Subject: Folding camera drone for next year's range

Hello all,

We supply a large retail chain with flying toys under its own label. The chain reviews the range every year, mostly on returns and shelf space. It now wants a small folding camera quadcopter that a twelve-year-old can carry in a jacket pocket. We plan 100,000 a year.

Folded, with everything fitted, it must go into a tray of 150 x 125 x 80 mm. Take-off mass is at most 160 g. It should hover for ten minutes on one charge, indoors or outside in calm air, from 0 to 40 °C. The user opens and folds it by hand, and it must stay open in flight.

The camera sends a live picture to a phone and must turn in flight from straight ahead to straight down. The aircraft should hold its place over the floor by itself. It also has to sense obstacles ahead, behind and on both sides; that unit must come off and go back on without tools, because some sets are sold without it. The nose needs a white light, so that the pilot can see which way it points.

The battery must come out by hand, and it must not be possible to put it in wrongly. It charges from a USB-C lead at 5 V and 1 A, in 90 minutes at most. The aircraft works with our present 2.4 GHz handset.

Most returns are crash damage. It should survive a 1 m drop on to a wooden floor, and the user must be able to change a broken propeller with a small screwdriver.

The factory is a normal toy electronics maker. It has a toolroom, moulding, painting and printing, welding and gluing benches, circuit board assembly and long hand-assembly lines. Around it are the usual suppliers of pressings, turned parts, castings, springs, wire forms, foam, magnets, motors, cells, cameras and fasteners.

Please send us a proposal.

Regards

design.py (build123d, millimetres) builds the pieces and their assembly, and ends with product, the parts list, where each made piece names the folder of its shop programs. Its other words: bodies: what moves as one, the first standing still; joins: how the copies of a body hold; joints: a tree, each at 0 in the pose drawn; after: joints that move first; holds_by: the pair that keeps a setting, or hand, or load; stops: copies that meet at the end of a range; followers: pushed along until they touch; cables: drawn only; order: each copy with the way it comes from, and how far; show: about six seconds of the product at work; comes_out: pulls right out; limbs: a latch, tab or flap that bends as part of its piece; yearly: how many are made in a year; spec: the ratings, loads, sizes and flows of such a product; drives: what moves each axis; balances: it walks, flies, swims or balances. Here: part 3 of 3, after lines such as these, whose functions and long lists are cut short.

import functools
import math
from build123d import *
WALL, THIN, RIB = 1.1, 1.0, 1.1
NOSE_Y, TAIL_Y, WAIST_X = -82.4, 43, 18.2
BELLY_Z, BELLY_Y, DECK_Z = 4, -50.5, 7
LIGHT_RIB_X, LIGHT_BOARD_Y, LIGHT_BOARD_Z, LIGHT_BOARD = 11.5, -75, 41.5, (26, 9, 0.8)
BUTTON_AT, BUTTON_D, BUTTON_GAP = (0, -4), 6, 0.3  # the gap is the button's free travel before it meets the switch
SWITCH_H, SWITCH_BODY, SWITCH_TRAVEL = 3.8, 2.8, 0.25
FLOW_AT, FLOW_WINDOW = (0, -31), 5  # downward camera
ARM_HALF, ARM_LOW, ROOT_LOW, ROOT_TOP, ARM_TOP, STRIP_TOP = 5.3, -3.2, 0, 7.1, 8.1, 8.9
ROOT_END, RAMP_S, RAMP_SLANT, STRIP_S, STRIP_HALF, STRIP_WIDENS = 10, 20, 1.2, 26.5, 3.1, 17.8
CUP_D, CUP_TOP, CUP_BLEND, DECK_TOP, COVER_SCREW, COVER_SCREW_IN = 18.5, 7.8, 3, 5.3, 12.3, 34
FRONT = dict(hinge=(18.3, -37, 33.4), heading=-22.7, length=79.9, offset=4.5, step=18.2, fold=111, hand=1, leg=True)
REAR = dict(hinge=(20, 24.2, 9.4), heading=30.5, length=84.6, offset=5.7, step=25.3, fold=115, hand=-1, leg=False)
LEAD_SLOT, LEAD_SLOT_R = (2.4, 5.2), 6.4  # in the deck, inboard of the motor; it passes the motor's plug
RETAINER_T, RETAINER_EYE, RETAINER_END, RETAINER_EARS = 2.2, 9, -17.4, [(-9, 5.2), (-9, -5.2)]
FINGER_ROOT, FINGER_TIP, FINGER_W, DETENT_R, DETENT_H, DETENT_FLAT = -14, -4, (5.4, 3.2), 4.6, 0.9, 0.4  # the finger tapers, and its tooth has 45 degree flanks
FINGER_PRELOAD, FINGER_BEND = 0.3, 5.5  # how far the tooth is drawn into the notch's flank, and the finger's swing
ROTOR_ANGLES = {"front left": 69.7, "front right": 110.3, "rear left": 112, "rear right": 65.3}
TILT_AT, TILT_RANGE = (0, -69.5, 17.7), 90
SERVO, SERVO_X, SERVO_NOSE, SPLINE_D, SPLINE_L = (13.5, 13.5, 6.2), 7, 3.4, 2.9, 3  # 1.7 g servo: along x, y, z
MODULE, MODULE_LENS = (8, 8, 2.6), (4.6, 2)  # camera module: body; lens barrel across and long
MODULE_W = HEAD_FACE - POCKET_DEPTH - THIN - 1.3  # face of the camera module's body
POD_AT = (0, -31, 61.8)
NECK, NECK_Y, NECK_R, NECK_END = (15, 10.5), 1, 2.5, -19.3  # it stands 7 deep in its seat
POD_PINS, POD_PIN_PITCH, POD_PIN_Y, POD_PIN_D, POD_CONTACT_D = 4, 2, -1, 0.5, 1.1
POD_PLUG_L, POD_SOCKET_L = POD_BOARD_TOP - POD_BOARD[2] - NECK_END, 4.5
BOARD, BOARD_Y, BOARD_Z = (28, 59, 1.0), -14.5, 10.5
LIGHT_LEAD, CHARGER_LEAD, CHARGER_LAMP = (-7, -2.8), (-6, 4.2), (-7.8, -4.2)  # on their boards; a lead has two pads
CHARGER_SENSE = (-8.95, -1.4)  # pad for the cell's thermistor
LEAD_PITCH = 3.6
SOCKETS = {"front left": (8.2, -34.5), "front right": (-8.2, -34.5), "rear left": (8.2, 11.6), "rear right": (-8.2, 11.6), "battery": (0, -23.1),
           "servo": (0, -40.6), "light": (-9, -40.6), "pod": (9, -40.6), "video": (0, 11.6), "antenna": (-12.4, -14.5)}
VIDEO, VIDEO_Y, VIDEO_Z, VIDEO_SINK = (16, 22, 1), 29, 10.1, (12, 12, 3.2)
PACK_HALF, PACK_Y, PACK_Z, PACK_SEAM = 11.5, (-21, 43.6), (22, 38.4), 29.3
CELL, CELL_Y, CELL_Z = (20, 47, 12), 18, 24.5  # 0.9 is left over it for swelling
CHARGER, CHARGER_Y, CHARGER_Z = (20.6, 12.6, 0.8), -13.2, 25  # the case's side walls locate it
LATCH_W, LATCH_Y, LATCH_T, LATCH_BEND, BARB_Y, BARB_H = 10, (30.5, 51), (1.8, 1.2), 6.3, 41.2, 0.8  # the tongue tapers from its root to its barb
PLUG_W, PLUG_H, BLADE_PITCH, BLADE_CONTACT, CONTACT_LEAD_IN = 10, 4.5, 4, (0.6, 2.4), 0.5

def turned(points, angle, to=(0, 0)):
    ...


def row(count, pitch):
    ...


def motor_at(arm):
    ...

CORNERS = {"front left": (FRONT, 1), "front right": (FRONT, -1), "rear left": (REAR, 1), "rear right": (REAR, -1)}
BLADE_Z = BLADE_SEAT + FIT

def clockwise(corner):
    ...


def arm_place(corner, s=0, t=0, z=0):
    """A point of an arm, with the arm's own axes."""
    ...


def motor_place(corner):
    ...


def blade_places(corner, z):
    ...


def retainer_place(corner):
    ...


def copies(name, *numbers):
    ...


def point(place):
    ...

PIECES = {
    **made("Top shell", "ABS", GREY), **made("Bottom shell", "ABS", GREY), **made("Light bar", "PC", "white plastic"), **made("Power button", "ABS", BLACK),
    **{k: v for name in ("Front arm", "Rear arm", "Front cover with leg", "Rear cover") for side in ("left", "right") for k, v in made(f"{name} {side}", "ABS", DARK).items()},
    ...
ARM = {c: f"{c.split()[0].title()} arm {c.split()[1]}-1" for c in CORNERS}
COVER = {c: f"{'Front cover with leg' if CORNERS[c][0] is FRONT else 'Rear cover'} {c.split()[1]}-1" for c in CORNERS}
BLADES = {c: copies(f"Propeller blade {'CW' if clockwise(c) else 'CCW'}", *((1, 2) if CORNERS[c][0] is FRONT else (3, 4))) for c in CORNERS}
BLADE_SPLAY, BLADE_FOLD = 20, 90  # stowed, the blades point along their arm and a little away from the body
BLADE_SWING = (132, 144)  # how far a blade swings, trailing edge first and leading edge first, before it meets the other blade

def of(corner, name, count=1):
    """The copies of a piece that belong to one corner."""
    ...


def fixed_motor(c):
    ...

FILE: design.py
def turning_motor(c):
    return [*of(c, "Motor bell"), *of(c, "Motor flux ring"), *of(c, "Motor magnets"), *of(c, "Motor shaft")]


def spin(c):
    return -1 if clockwise(c) else 1


def stowed(c, turns=0):
    """Rotor and blades as they stand before their arm is folded."""
    arm, side = CORNERS[c]
    way = arm["heading"] + 180 + arm["hand"] * BLADE_SPLAY
    across = (way if side > 0 else 180 - way) + 90
    return {f"{c} rotor": round((across - ROTOR_ANGLES[c]) * spin(c) % 360 + 360 * turns, 1), f"{c} blade 1": -BLADE_FOLD, f"{c} blade 2": BLADE_FOLD}


def before_folding(c):
    """A front arm folds over the rear arm, which is folded first."""
    rear = c.replace("front", "rear")
    return stowed(c) if c == rear else {**stowed(rear), f"{rear} fold": REAR["fold"], **stowed(c)}


def corner_joints(c):
    arm, side = CORNERS[c]
    return [{"name": f"{c} fold", "type": "hinge", "on": "frame", "moves": f"{c} arm", "at": point(arm_place(c)), "axis": [0, 0, arm["hand"] * side], "range": [0, arm["fold"]],
             "after": before_folding(c), "lifted": True, "holds_by": [f"{c} detent", ARM[c]]},
            {"name": f"{c} rotor", "type": "hinge", "on": f"{c} arm", "moves": f"{c} rotor", "at": point(motor_place(c)), "axis": [0, 0, spin(c)]},
            # A blade is free on its screw, and the rotor's turning throws it out.
            *({"name": f"{c} blade {k}", "type": "hinge", "on": f"{c} rotor", "moves": f"{c} blade {k}", "at": point(place), "axis": [0, 0, 1],
               "range": sorted([-spin(c) * BLADE_SWING[0], spin(c) * BLADE_SWING[1]]), "holds_by": "load"} for k, place in enumerate(blade_places(c, BLADE_Z), 1))]


def corner_bodies(c):
    return {f"{c} arm": [ARM[c], COVER[c], *of(c, "Cover screw", 2), *of(c, "Motor screw", 4), *fixed_motor(c)],
            f"{c} rotor": [*turning_motor(c), *of(c, "Blade screw", 2)], **{f"{c} blade {k}": [blade] for k, blade in enumerate(BLADES[c], 1)}}


def put(names, way=None, travel=20):
    return {"put": [names] if isinstance(names, str) else names, **({"from": way, "travel": travel} if way else {})}


ABOVE, BELOW, AHEAD, BEHIND, LEFT = [0, 0, 1], [0, 0, -1], [0, -1, 0], [0, 1, 0], [1, 0, 0]


def arm_group(c):
    top, under = of(c, "Cover screw", 2)
    return {"group": f"{c} arm", "steps": [put(ARM[c]), put([*fixed_motor(c), *turning_motor(c)], ABOVE), put(of(c, "Motor screw", 4), BELOW),
                                           put(COVER[c], BELOW), put(top, ABOVE), put(under, BELOW)]}


def hinge_steps(end, way):
    corners = [f"{end} left", f"{end} right"]
    return [*(put(f"@{c} arm", way, 40) for c in corners), put([n for c in corners for n in of(c, "Hinge retainer")], way, 40),
            put([n for c in corners for n in of(c, "Retainer screw", 3)], way, 40)]


WIRE_PITCH, COIL_AT, COIL_R, COIL_TOP, COIL_PITCH = 0.75, (9, -37), 4.2, 26, 4


def cable(d, colour, *runs):
    """A cable through runs of (body, points); at each point it heads from the point before to the one after."""
    stops = [(body, Vector(p)) for body, points in runs for p in points]
    ways = [(stops[min(k + 1, len(stops) - 1)][1] - p).normalized() + (p - stops[max(k - 1, 0)][1]).normalized() if 0 < k < len(stops) - 1
            else stops[1][1] - p if k == 0 else p - stops[k - 1][1] for k, (_, p) in enumerate(stops)]
    return {"d": d, "finish": f"{colour} plastic", "through": [[body, [round(v, 2) for v in p], [round(v, 3) for v in w.normalized()]] for (body, p), w in zip(stops, ways)]}


def socket_at(name, way=0, pitch=1.2):
    x, y = SOCKETS[name]
    return x + way * pitch, y, BOARD_Z + BOARD[2] + 0.4


def over(p, height, back=0):
    return p[0], p[1] + back, p[2] + height


def service_coil(k):
    """Nearly two turns of a front motor's lead. With them its plug reaches the socket while the top shell is held 45 mm up."""
    return [(*turned([(COIL_R, 0)], 90 + 45 * n, COIL_AT)[0], COIL_TOP - COIL_PITCH * n / 8 - WIRE_PITCH * k) for n in range(16)]


def phase_wire(c, k, colour):
    """One of a motor's three leads: down through the cup's deck, along the arm, through the knuckle and the retainer's eye to the flight board."""
    arm, side = CORNERS[c]
    length, mid = motor_at(arm)
    gap, down = WIRE_PITCH * k, arm is FRONT
    lane, slot = mid - 2.9 + gap, length - LEAD_SLOT_R
    knuckle = [(*turned([(r, gap + aside)], -38)[0], z) for r, aside, z in ((7.2, 0.1, 3.3 if down else 2.8), (4.4, -0.05, 3.9 if down else 3.1))]
    inside = [(slot + 0.4, mid + gap, DECK_TOP + 2.9), (slot + 0.3, mid + gap, DECK_TOP - 0.5), (slot - 0.9, mid - 0.8 + gap, 2.4), (length - 10.3, lane + 0.4, 1.7),
              (length - 14, lane, 1.8), (length - 30, lane, 2), (COVER_SCREW_IN, lane + 0.1, 2), (RAMP_S + 7, lane + 1.3, 2), (14, lane + 1.8, 2.3), (ROOT_END, lane + 2.2, 2.5), *knuckle]
    x, y, z = arm["hinge"]
    u, v = x + 1.7 + 0.4 * k, y + arm["hand"] * 0.65 * k  # in the eye
    end = socket_at(c, k * side)
    loop = ([(u + 0.1, v - 1, z + 2.6), (u, v, z - 0.2), (u - 0.2, v + 0.3, z - 3.6), (u - 2, v + 1.6, z - 6.1 - 0.4 * k), (x - 4.6, y + 3.6, COIL_TOP + 0.5 - gap), *service_coil(k),
             (SOCKETS["front left"][0] + 1.4 + 0.8 * k, SOCKETS["front left"][1] + 1, 16.6 - 0.5 * k), over(socket_at("front left", k), 2)] if down else
            [(u + 0.1 + 0.2 * k, v + 1 + 0.2 * k, z + ROOT_TOP - 2.6 - 0.2 * k), (u, v, z + ROOT_TOP + 0.2), (u - 0.3, v - 0.7, z + ROOT_TOP + 3.7), (u - 2, v - 3.3, z + 12.3), (x - 4 + gap, y - 7.2 - 0.5 * k, z + 11), (12 + gap, 14 - 0.5 * k, 17.6),
             over(socket_at("rear left", k + 0.8), 2.8, 0.5)])
    return cable(0.7, colour, (f"{c} arm", [arm_place(c, *p).position for p in inside]), ("frame", [*((side * u, v, w) for u, v, w in loop), end]))


def down_front_wall(socket, k, pitch):
    """A lead's way from the nose, ahead of the retainers and under the service coil, to its socket."""
    x, y, z = end = socket_at(socket, k)
    return [*((SOCKETS[socket][0] + k * pitch, u, v) for u, v in ((-51, 36.6), (-47, 32), (-46.4, 22))), (x, y - 3, z + 5), (x, y - 0.4, z + 2.2), end]


def pod_lead(k, colour):
    """From the pod's socket forward over the retainers and round a service loop in the nose, which lets the top shell stand 45 mm up."""
    x, y, z, gap = k * POD_PIN_PITCH, POD_AT[1] + POD_PIN_Y, POD_AT[2] + NECK_END - POD_SOCKET_L, WIRE_PITCH * k
    loop = [(*turned([(4.5, 0)], a, (4.5, -61))[0], 37.8 + gap) for a in range(180, 361, 45)]
    return cable(0.6, colour, ("frame", [(x, y, z), (x, y - 0.9, z - 2.1), (x * 0.9, y - 4, z - 3.2), (gap, -48, 36), *loop, *down_front_wall("pod", k, WIRE_PITCH)]))


def in_head(*points):
    return [Vector(p) + Vector(TILT_AT) for p in points]


VIDEO_TOP = VIDEO_Z + VIDEO[2] + 1.6
VIDEO_PORTS = [(x, VIDEO_Y - 8.5, VIDEO_TOP) for x in row(3, 5)]
SERVO_LEAD_X = -3.6
BATTERY_LEAD = [(PACK_Y[0] + u, PACK_SEAM + PLUG_H / 2 + v) for u, v in ((-4, 0), (-8, -1.4), (-11.4, -5.4), (-11.2, -10.6), (-7.4, -14), (-4, -16.2))]  # y, z; slack enough to lift the plug out of its notch
HEAD_LEAD = [(8.5, -6.6), (11.6, -5.6), (13.3, -2.2)]  # y, z in the head
LEAD_LOOP = [(BELLY_Y + u, TILT_AT[2] + v) for u, v in ((-3, 1.9), (1.6, 3.3), (4.8, 8), (9, 8))]  # y, z

# Supply rails
#   VBAT, 3.7 V from the cell through its protection circuit and the blade plug: 7 A in hover, 11 A at most; 20 AWG leads to J1 of the flight board.
#   VMOT, 3.7 V, 11 A: VBAT behind the main transistor; it feeds the four bridges and their controllers.
#   VSW, 3.7 V, 1 A: VBAT behind a resettable fuse and a second transistor; it feeds the servo, the pod, the light board and the video module.
#   +3V0, 0.1 A, from the flight board's regulator: processor, receiver, inertial sensor and barometer.
#   VBUS, 5 V, 1 A from the battery's USB-C receptacle: the charger, which fills the cell in about 70 minutes. The battery is slid out for it.
# Loads
#   Four motors, limited to 2.7 A each: a controller, three MOSFET pairs and a shunt each, three 28 AWG leads through arm and hinge to J2 to J5. Sensorless, no brake.
#   Tilt servo, 0.15 A, with its potentiometer inside: pulse from the processor, lead to J6.
#   Light board, 0.06 A: transistor switch, lead to J7. Pod, 0.1 A: serial line, socket and lead to J8.
#   Video module, 0.3 A: serial line, lead to J9; both cameras plug into it.
#   Stop: the handset's stop command puts all four bridges to sleep; the power button turns off VMOT and VSW through a toggle chip, without the processor.
CABLES = [
    *(phase_wire(c, k, colour) for c in CORNERS for k, colour in ((-1, "red"), (0, "black"), (1, "white"))),
    *(cable(1.5, colour, ("frame", [*((x, y, z) for y, z in BATTERY_LEAD), socket_at("battery", x / 2, 2.4)])) for x, colour in ((-2, "red"), (2, "black"))),
    *(cable(1.2, colour, ("battery", [(x, PACK_Y[0] + 6, PACK_SEAM + PLUG_H / 2), (x * 1.5, PACK_Y[0] + 11, PACK_SEAM + 2), (x * 2, CELL_Y - CELL[1] / 2, PACK_SEAM + 1)])) for x, colour in ((-2, "red"), (2, "black"))),
    *(cable(0.7, colour, ("battery", [(x, CHARGER_Y + CHARGER_LEAD[1], CHARGER_Z + CHARGER[2]), (x, CHARGER_Y + CHARGER_LEAD[1] + 1.2, CHARGER_Z + 2.8), (x, CELL_Y - CELL[1] / 2, CHARGER_Z + 4.1)]))
      for x, colour in zip((CHARGER_LEAD[0] + u for u in row(2, LEAD_PITCH)), ("red", "black"))),
    cable(0.5, "yellow", ("battery", [(CHARGER_SENSE[0], CHARGER_Y + y, CHARGER_Z + z) for y, z in ((CHARGER_SENSE[1], CHARGER[2]), (CHARGER_SENSE[1] + 1.5, 2.8), (CELL_Y - CELL[1] / 2 - CHARGER_Y, 3.4))])),
    # The head's leads slide through the belly's window as it tilts, and take the 5 mm that they need from a loop inside.
    *(cable(0.55, colour, ("camera head", in_head(*((SERVO_LEAD_X + 0.6 * k, y, z) for y, z in ((3, -SERVO[2] / 2), (4.6, -5.2), *HEAD_LEAD)))),
            ("frame", [*((0.6 * k - 0.8, y, z) for y, z in LEAD_LOOP), over(socket_at("servo", k), 7, 0.8), socket_at("servo", k)]))
      for k, colour in ((-1, "brown"), (0, "red"), (1, "orange"))),
    cable(0.6, "orange", ("camera head", in_head((-2, -MODULE_W + MODULE[2], -6), (-4.6, 0, -6.4), *((-5.4, y, z) for y, z in HEAD_LEAD))),
          ("frame", [*((-2.8, y, z) for y, z in LEAD_LOOP), (-3.4, -36.5, 20), (-3.9, -31, 16), (-5.2, -20, 17), (-5.2, 8, 16.5), over(VIDEO_PORTS[0], 2.4, -2.6), VIDEO_PORTS[0]])),
    cable(0.6, "orange", ("frame", [(0, FLOW_AT[1] + MODULE[1] / 2, BELLY_Z + WALL + 1.3 + MODULE[2]), (0, FLOW_AT[1] + 6, 9.3), (0.6, -20, 8.6), (5.6, -11, 8), (6, 0, 8.6), (5.5, 11, 8.8), (5, 15, 9.4),
                                    (5, 16, 12), *(over(VIDEO_PORTS[2], up, back) for up, back in ((1.5, -3.9), (2.2, -2.2), (1.5, -0.6))), VIDEO_PORTS[2]])),
    cable(1, "grey", ("frame", [socket_at("video"), over(socket_at("video"), 2.8, 1.4), over(socket_at("video"), 4.1, 4.4), over(VIDEO_PORTS[1], 2.1, -1.6), VIDEO_PORTS[1]])),
    *(cable(0.7, colour, ("frame", [(LIGHT_LEAD[0] + k * LEAD_PITCH, LIGHT_BOARD_Y, LIGHT_BOARD_Z + LIGHT_LEAD[1]), (k - 7.5, -64, 38.4), *down_front_wall("light", k, 1)]))
      for k, colour in ((-0.5, "red"), (0.5, "black"))),
    *(pod_lead(k, colour) for k, colour in zip(row(POD_PINS, 1), ("red", "black", "yellow", "white"))),
    cable(0.6, "grey", ("frame", [socket_at("antenna"), (-12.8, -14.3, 15.5), (-14.4, -13.6, 22), (-14.6, -13, 32), (-14.6, -13, 42)])),  # receiver's antenna
    cable(0.6, "grey", ("frame", [(5, VIDEO_Y + 10, VIDEO_Z + VIDEO[2]), (4.5, VIDEO_Y + 10.3, 15.4), (2.6, VIDEO_Y + 8, 18.5), (1.4, VIDEO_Y, 19.5), (1.4, 16, 19.5)])),  # Wi-Fi antenna
]

HEAD = ["Camera front-1", "Camera back-1", "Large lens window-1", *copies("Small lens window", 1, 2), *copies("Camera screw", 1, 2), "Camera module-1", "Tilt servo case-1"]
PINS, CONTACTS = (copies(name, *range(1, POD_PINS + 1)) for name in ("Pod plug pin", "Pod socket contact"))
PACK = ["Battery case-1", "Battery lid-1", "Battery cell-1", "Charge board-1", "Battery socket-1"]
ROTORS = [f"{c} rotor" for c in CORNERS]
FOLDS = {end: {f"{end} {side} fold": arm["fold"] for side in ("left", "right")} for end, arm in (("rear", REAR), ("front", FRONT))}

product = {
    "name": "Folding camera quadcopter drone",
    "yearly": 100000,
    "pieces": PIECES,
    "bodies": {"frame": ["Bottom shell-1"], **{k: v for c in CORNERS for k, v in corner_bodies(c).items()}, "camera head": HEAD, "battery": PACK, "button": ["Power button-1"], "plunger": ["Switch plunger-1"]},
    "joins": [["Large lens window-1", "Camera front-1", "glue"], *([n, "Camera front-1", "glue"] for n in copies("Small lens window", 1, 2)),
              ["Camera module-1", "Camera front-1", "glue"], ["Camera module-2", "Bottom shell-1", "glue"], ["Pod turret-1", "Pod top-1", "glue"], ["Pod socket-1", "Top shell-1", "glue"],
              ["Charge board-1", "Battery case-1", "glue"], ["Battery socket-1", "Battery lid-1", "glue"],
              # These three stick by double-sided tape, which is not drawn
              ["Video module-1", "Bottom shell-1", "glue"], ["Barometer foam-1", "Battery bay-1", "glue"], ["Battery cell-1", "Battery case-1", "glue"],
              ["Servo horn-1", "Tilt servo output-1", "press"],
              *([pin, contact, "press"] for pin, contact in zip(PINS, CONTACTS)),  # sprung contacts, which let go when the pod is pulled off
              ["Pod bottom-1", "Top shell-1", "snap"], *([pin, "Pod board-1", "solder"] for pin in PINS), ["Power switch-1", "Flight board-1", "solder"],
              ["Battery lid-1", "Battery case-1", "weld"]],  # ultrasonic; the ridge that melts is not drawn
    "joints": [*(j for c in CORNERS for j in corner_joints(c)),
               {"name": "camera tilt", "type": "hinge", "on": "frame", "moves": "camera head", "at": list(TILT_AT), "axis": [1, 0, 0], "range": [0, TILT_RANGE]},
               {"name": "battery", "type": "slide", "on": "frame", "moves": "battery", "at": [0, TAIL_Y, PACK_SEAM], "axis": [0, 1, 0], "range": [0, 66], "comes_out": True,
                "after": {"battery latch": LATCH_BEND}, "holds_by": ["battery latch", "Battery bay-1"]},
               # The switch's spring and the button's own weight return the button
               {"name": "power button", "type": "slide", "on": "frame", "moves": "button", "at": [*BUTTON_AT, BELLY_Z], "axis": [0, 0, 1], "range": [0, BUTTON_GAP + SWITCH_TRAVEL], "holds_by": "hand"},
               {"name": "power switch", "type": "slide", "on": "frame", "moves": "plunger", "at": [*BUTTON_AT, BOARD_Z - SWITCH_H], "axis": [0, 0, 1], "range": [0, SWITCH_TRAVEL]}],
    "stops": [*({"joint": f"{c} fold", "at": at, "between": [ARM[c], "Bottom shell-1"]} for c in CORNERS for at in (0, CORNERS[c][0]["fold"])),
              {"joint": "battery", "at": 0, "between": ["Battery socket-1", "Battery plug-1"]},
              {"joint": "power button", "at": 0, "between": ["Power button-1", "Bottom shell-1"]}, {"joint": "power switch", "at": SWITCH_TRAVEL, "between": ["Switch plunger-1", "Power switch-1"]}],
    "limbs": [*({"name": f"{c} detent", "of": of(c, "Hinge retainer")[0], "box": [[FINGER_ROOT, -FINGER_W[0] / 2 - 0.05, -DETENT_H - 0.1], [FINGER_TIP + 0.3, FINGER_W[0] / 2 + 0.05, RETAINER_T + 0.1]],
                 "at": point(retainer_place(c) * Pos(FINGER_ROOT, 0, RETAINER_T / 2)), "axis": [0, CORNERS[c][1] * CORNERS[c][0]["hand"], 0], "range": [0, FINGER_BEND]} for c in CORNERS),
              {"name": "battery latch", "of": "Battery case-1", "box": [[-LATCH_W / 2 - 0.3, LATCH_Y[0], PACK_Z[0] - 1.2], [LATCH_W / 2 + 0.3, LATCH_Y[1] + 0.2, PACK_Z[0] + LATCH_T[0] + 0.1]],
               "at": [0, LATCH_Y[0], PACK_Z[0] + LATCH_T[0] / 2], "axis": [1, 0, 0], "range": [0, LATCH_BEND]}],
    "followers": [*({"joint": f"{c} detent", "between": [f"{c} detent", ARM[c]], "toward": -1} for c in CORNERS),
                  {"joint": "power switch", "between": ["Switch plunger-1", "Power button-1"], "toward": -1}],
    "drives": [*({"joint": f"{c} rotor", "by": [*of(c, "Motor stator"), *of(c, "Motor magnets")], "rated": 0.005, "peak": 0.007, "speed": 66000} for c in CORNERS),
               {"joint": "camera tilt", "by": ["Tilt servo case-1", "Tilt servo output-1"], "rated": 0.008, "peak": 0.015, "speed": 90}],
    "balances": True,
    "cables": CABLES,
    "order": [
        *(arm_group(c) for c in CORNERS),
        {"group": "flight board", "steps": [put("Flight board-1"), put(["Power switch-1", "Switch plunger-1"], BELOW)]},
        {"group": "bay", "steps": [put("Battery bay-1"), put("Barometer foam-1", BELOW)]},
        {"group": "top", "steps": [put("Top shell-1"), put(["Pod socket-1", *CONTACTS], BELOW, 40), *hinge_steps("front", BELOW)]},
        {"group": "servo", "steps": [put(["Tilt servo case-1", "Tilt servo output-1"]), put("Servo horn-1", LEFT)]},
        {"group": "camera face", "steps": [put("Camera front-1"), put(["Large lens window-1", *copies("Small lens window", 1, 2)], AHEAD), put("Camera module-1", BEHIND)]},
        {"group": "camera head", "steps": [put("Camera back-1"), put("@servo", AHEAD), put("@camera face", AHEAD), put(copies("Camera screw", 1, 2), BEHIND)]},
        {"group": "pod board", "steps": [put("Pod board-1"), put(["Pod plug-1", *PINS], BELOW)]},
        {"group": "pod lid", "steps": [put("Pod top-1"), put("Pod turret-1", ABOVE)]},
        {"group": "pod", "steps": [put("Pod bottom-1"), put(copies("Pod window", 1, 2), ABOVE), put("@pod board", ABOVE, 30), put("@pod lid", ABOVE), put(copies("Pod screw", 1, 2), BELOW)]},
        {"group": "battery lid", "steps": [put("Battery lid-1"), put("Battery socket-1", BELOW)]},
        {"group": "battery", "steps": [put("Battery case-1"), put(["Charge board-1", "Battery cell-1"], ABOVE), put("@battery lid", ABOVE)]},
        put("Bottom shell-1"), put(["Power button-1", "Camera module-2", "Video module-1"], ABOVE, 45), put("@flight board", ABOVE, 45),
        # The camera goes on while the body is open: its plugs pass the belly's window and are pressed home from above, as are those of the rear motors.
        put("Camera bracket-1", AHEAD, 45), put(copies("Bracket screw", 1, 2), AHEAD, 45), put("@camera head", AHEAD, 35),
        put(["Cheek cap left-1", "Cheek cap right-1"], AHEAD), put(copies("Cheek screw", 1, 2), AHEAD), *hinge_steps("rear", ABOVE),
        # The battery plug comes soldered to the flight board by its leads. It lies forward while the bay is screwed down, and then drops into its notch unglued.
        put("@bay", ABOVE, 40), put(copies("Board screw", 1, 2, 3, 4), ABOVE, 40), put("Battery plug-1", ABOVE), put(["Light bar-1", "Light board-1"], ABOVE),
        # The front motors and the pod's socket are plugged in with the top held 45 mm up, and their service loops are stowed as it comes down.
        put("@top", ABOVE, 50), put(copies("Shell screw", 1, 2, 3, 4), BELOW, 45),
        put([blade for c in CORNERS for blade in BLADES[c]], ABOVE), put(copies("Blade screw", *range(1, 9)), ABOVE),
        put("@pod", ABOVE), put("@battery", BEHIND, 70)],
    "show": [{"light": True, "seconds": 0.3},
             {"move": {**dict.fromkeys(ROTORS, 1440), "camera tilt": TILT_RANGE}, "seconds": 1.6, "steady": True},
             {"move": {**dict.fromkeys(ROTORS, 2520), "camera tilt": 0}, "seconds": 1.2, "steady": True},
             {"move": {f"{c} rotor": stowed(c, 7)[f"{c} rotor"] for c in CORNERS}, "seconds": 0.6},
             {"move": {k: v for c in CORNERS for k, v in stowed(c, 7).items()}, "seconds": 0.7},
             {"move": FOLDS["rear"], "seconds": 1}, {"move": FOLDS["front"], "seconds": 1}],
    "spec": {"grams": 162,
             "size": [None, None, 70], "volts": 3.7, "watts": 25, "run_hours": 0.126, "celsius": [0, 40], "rpm": 11000},
}
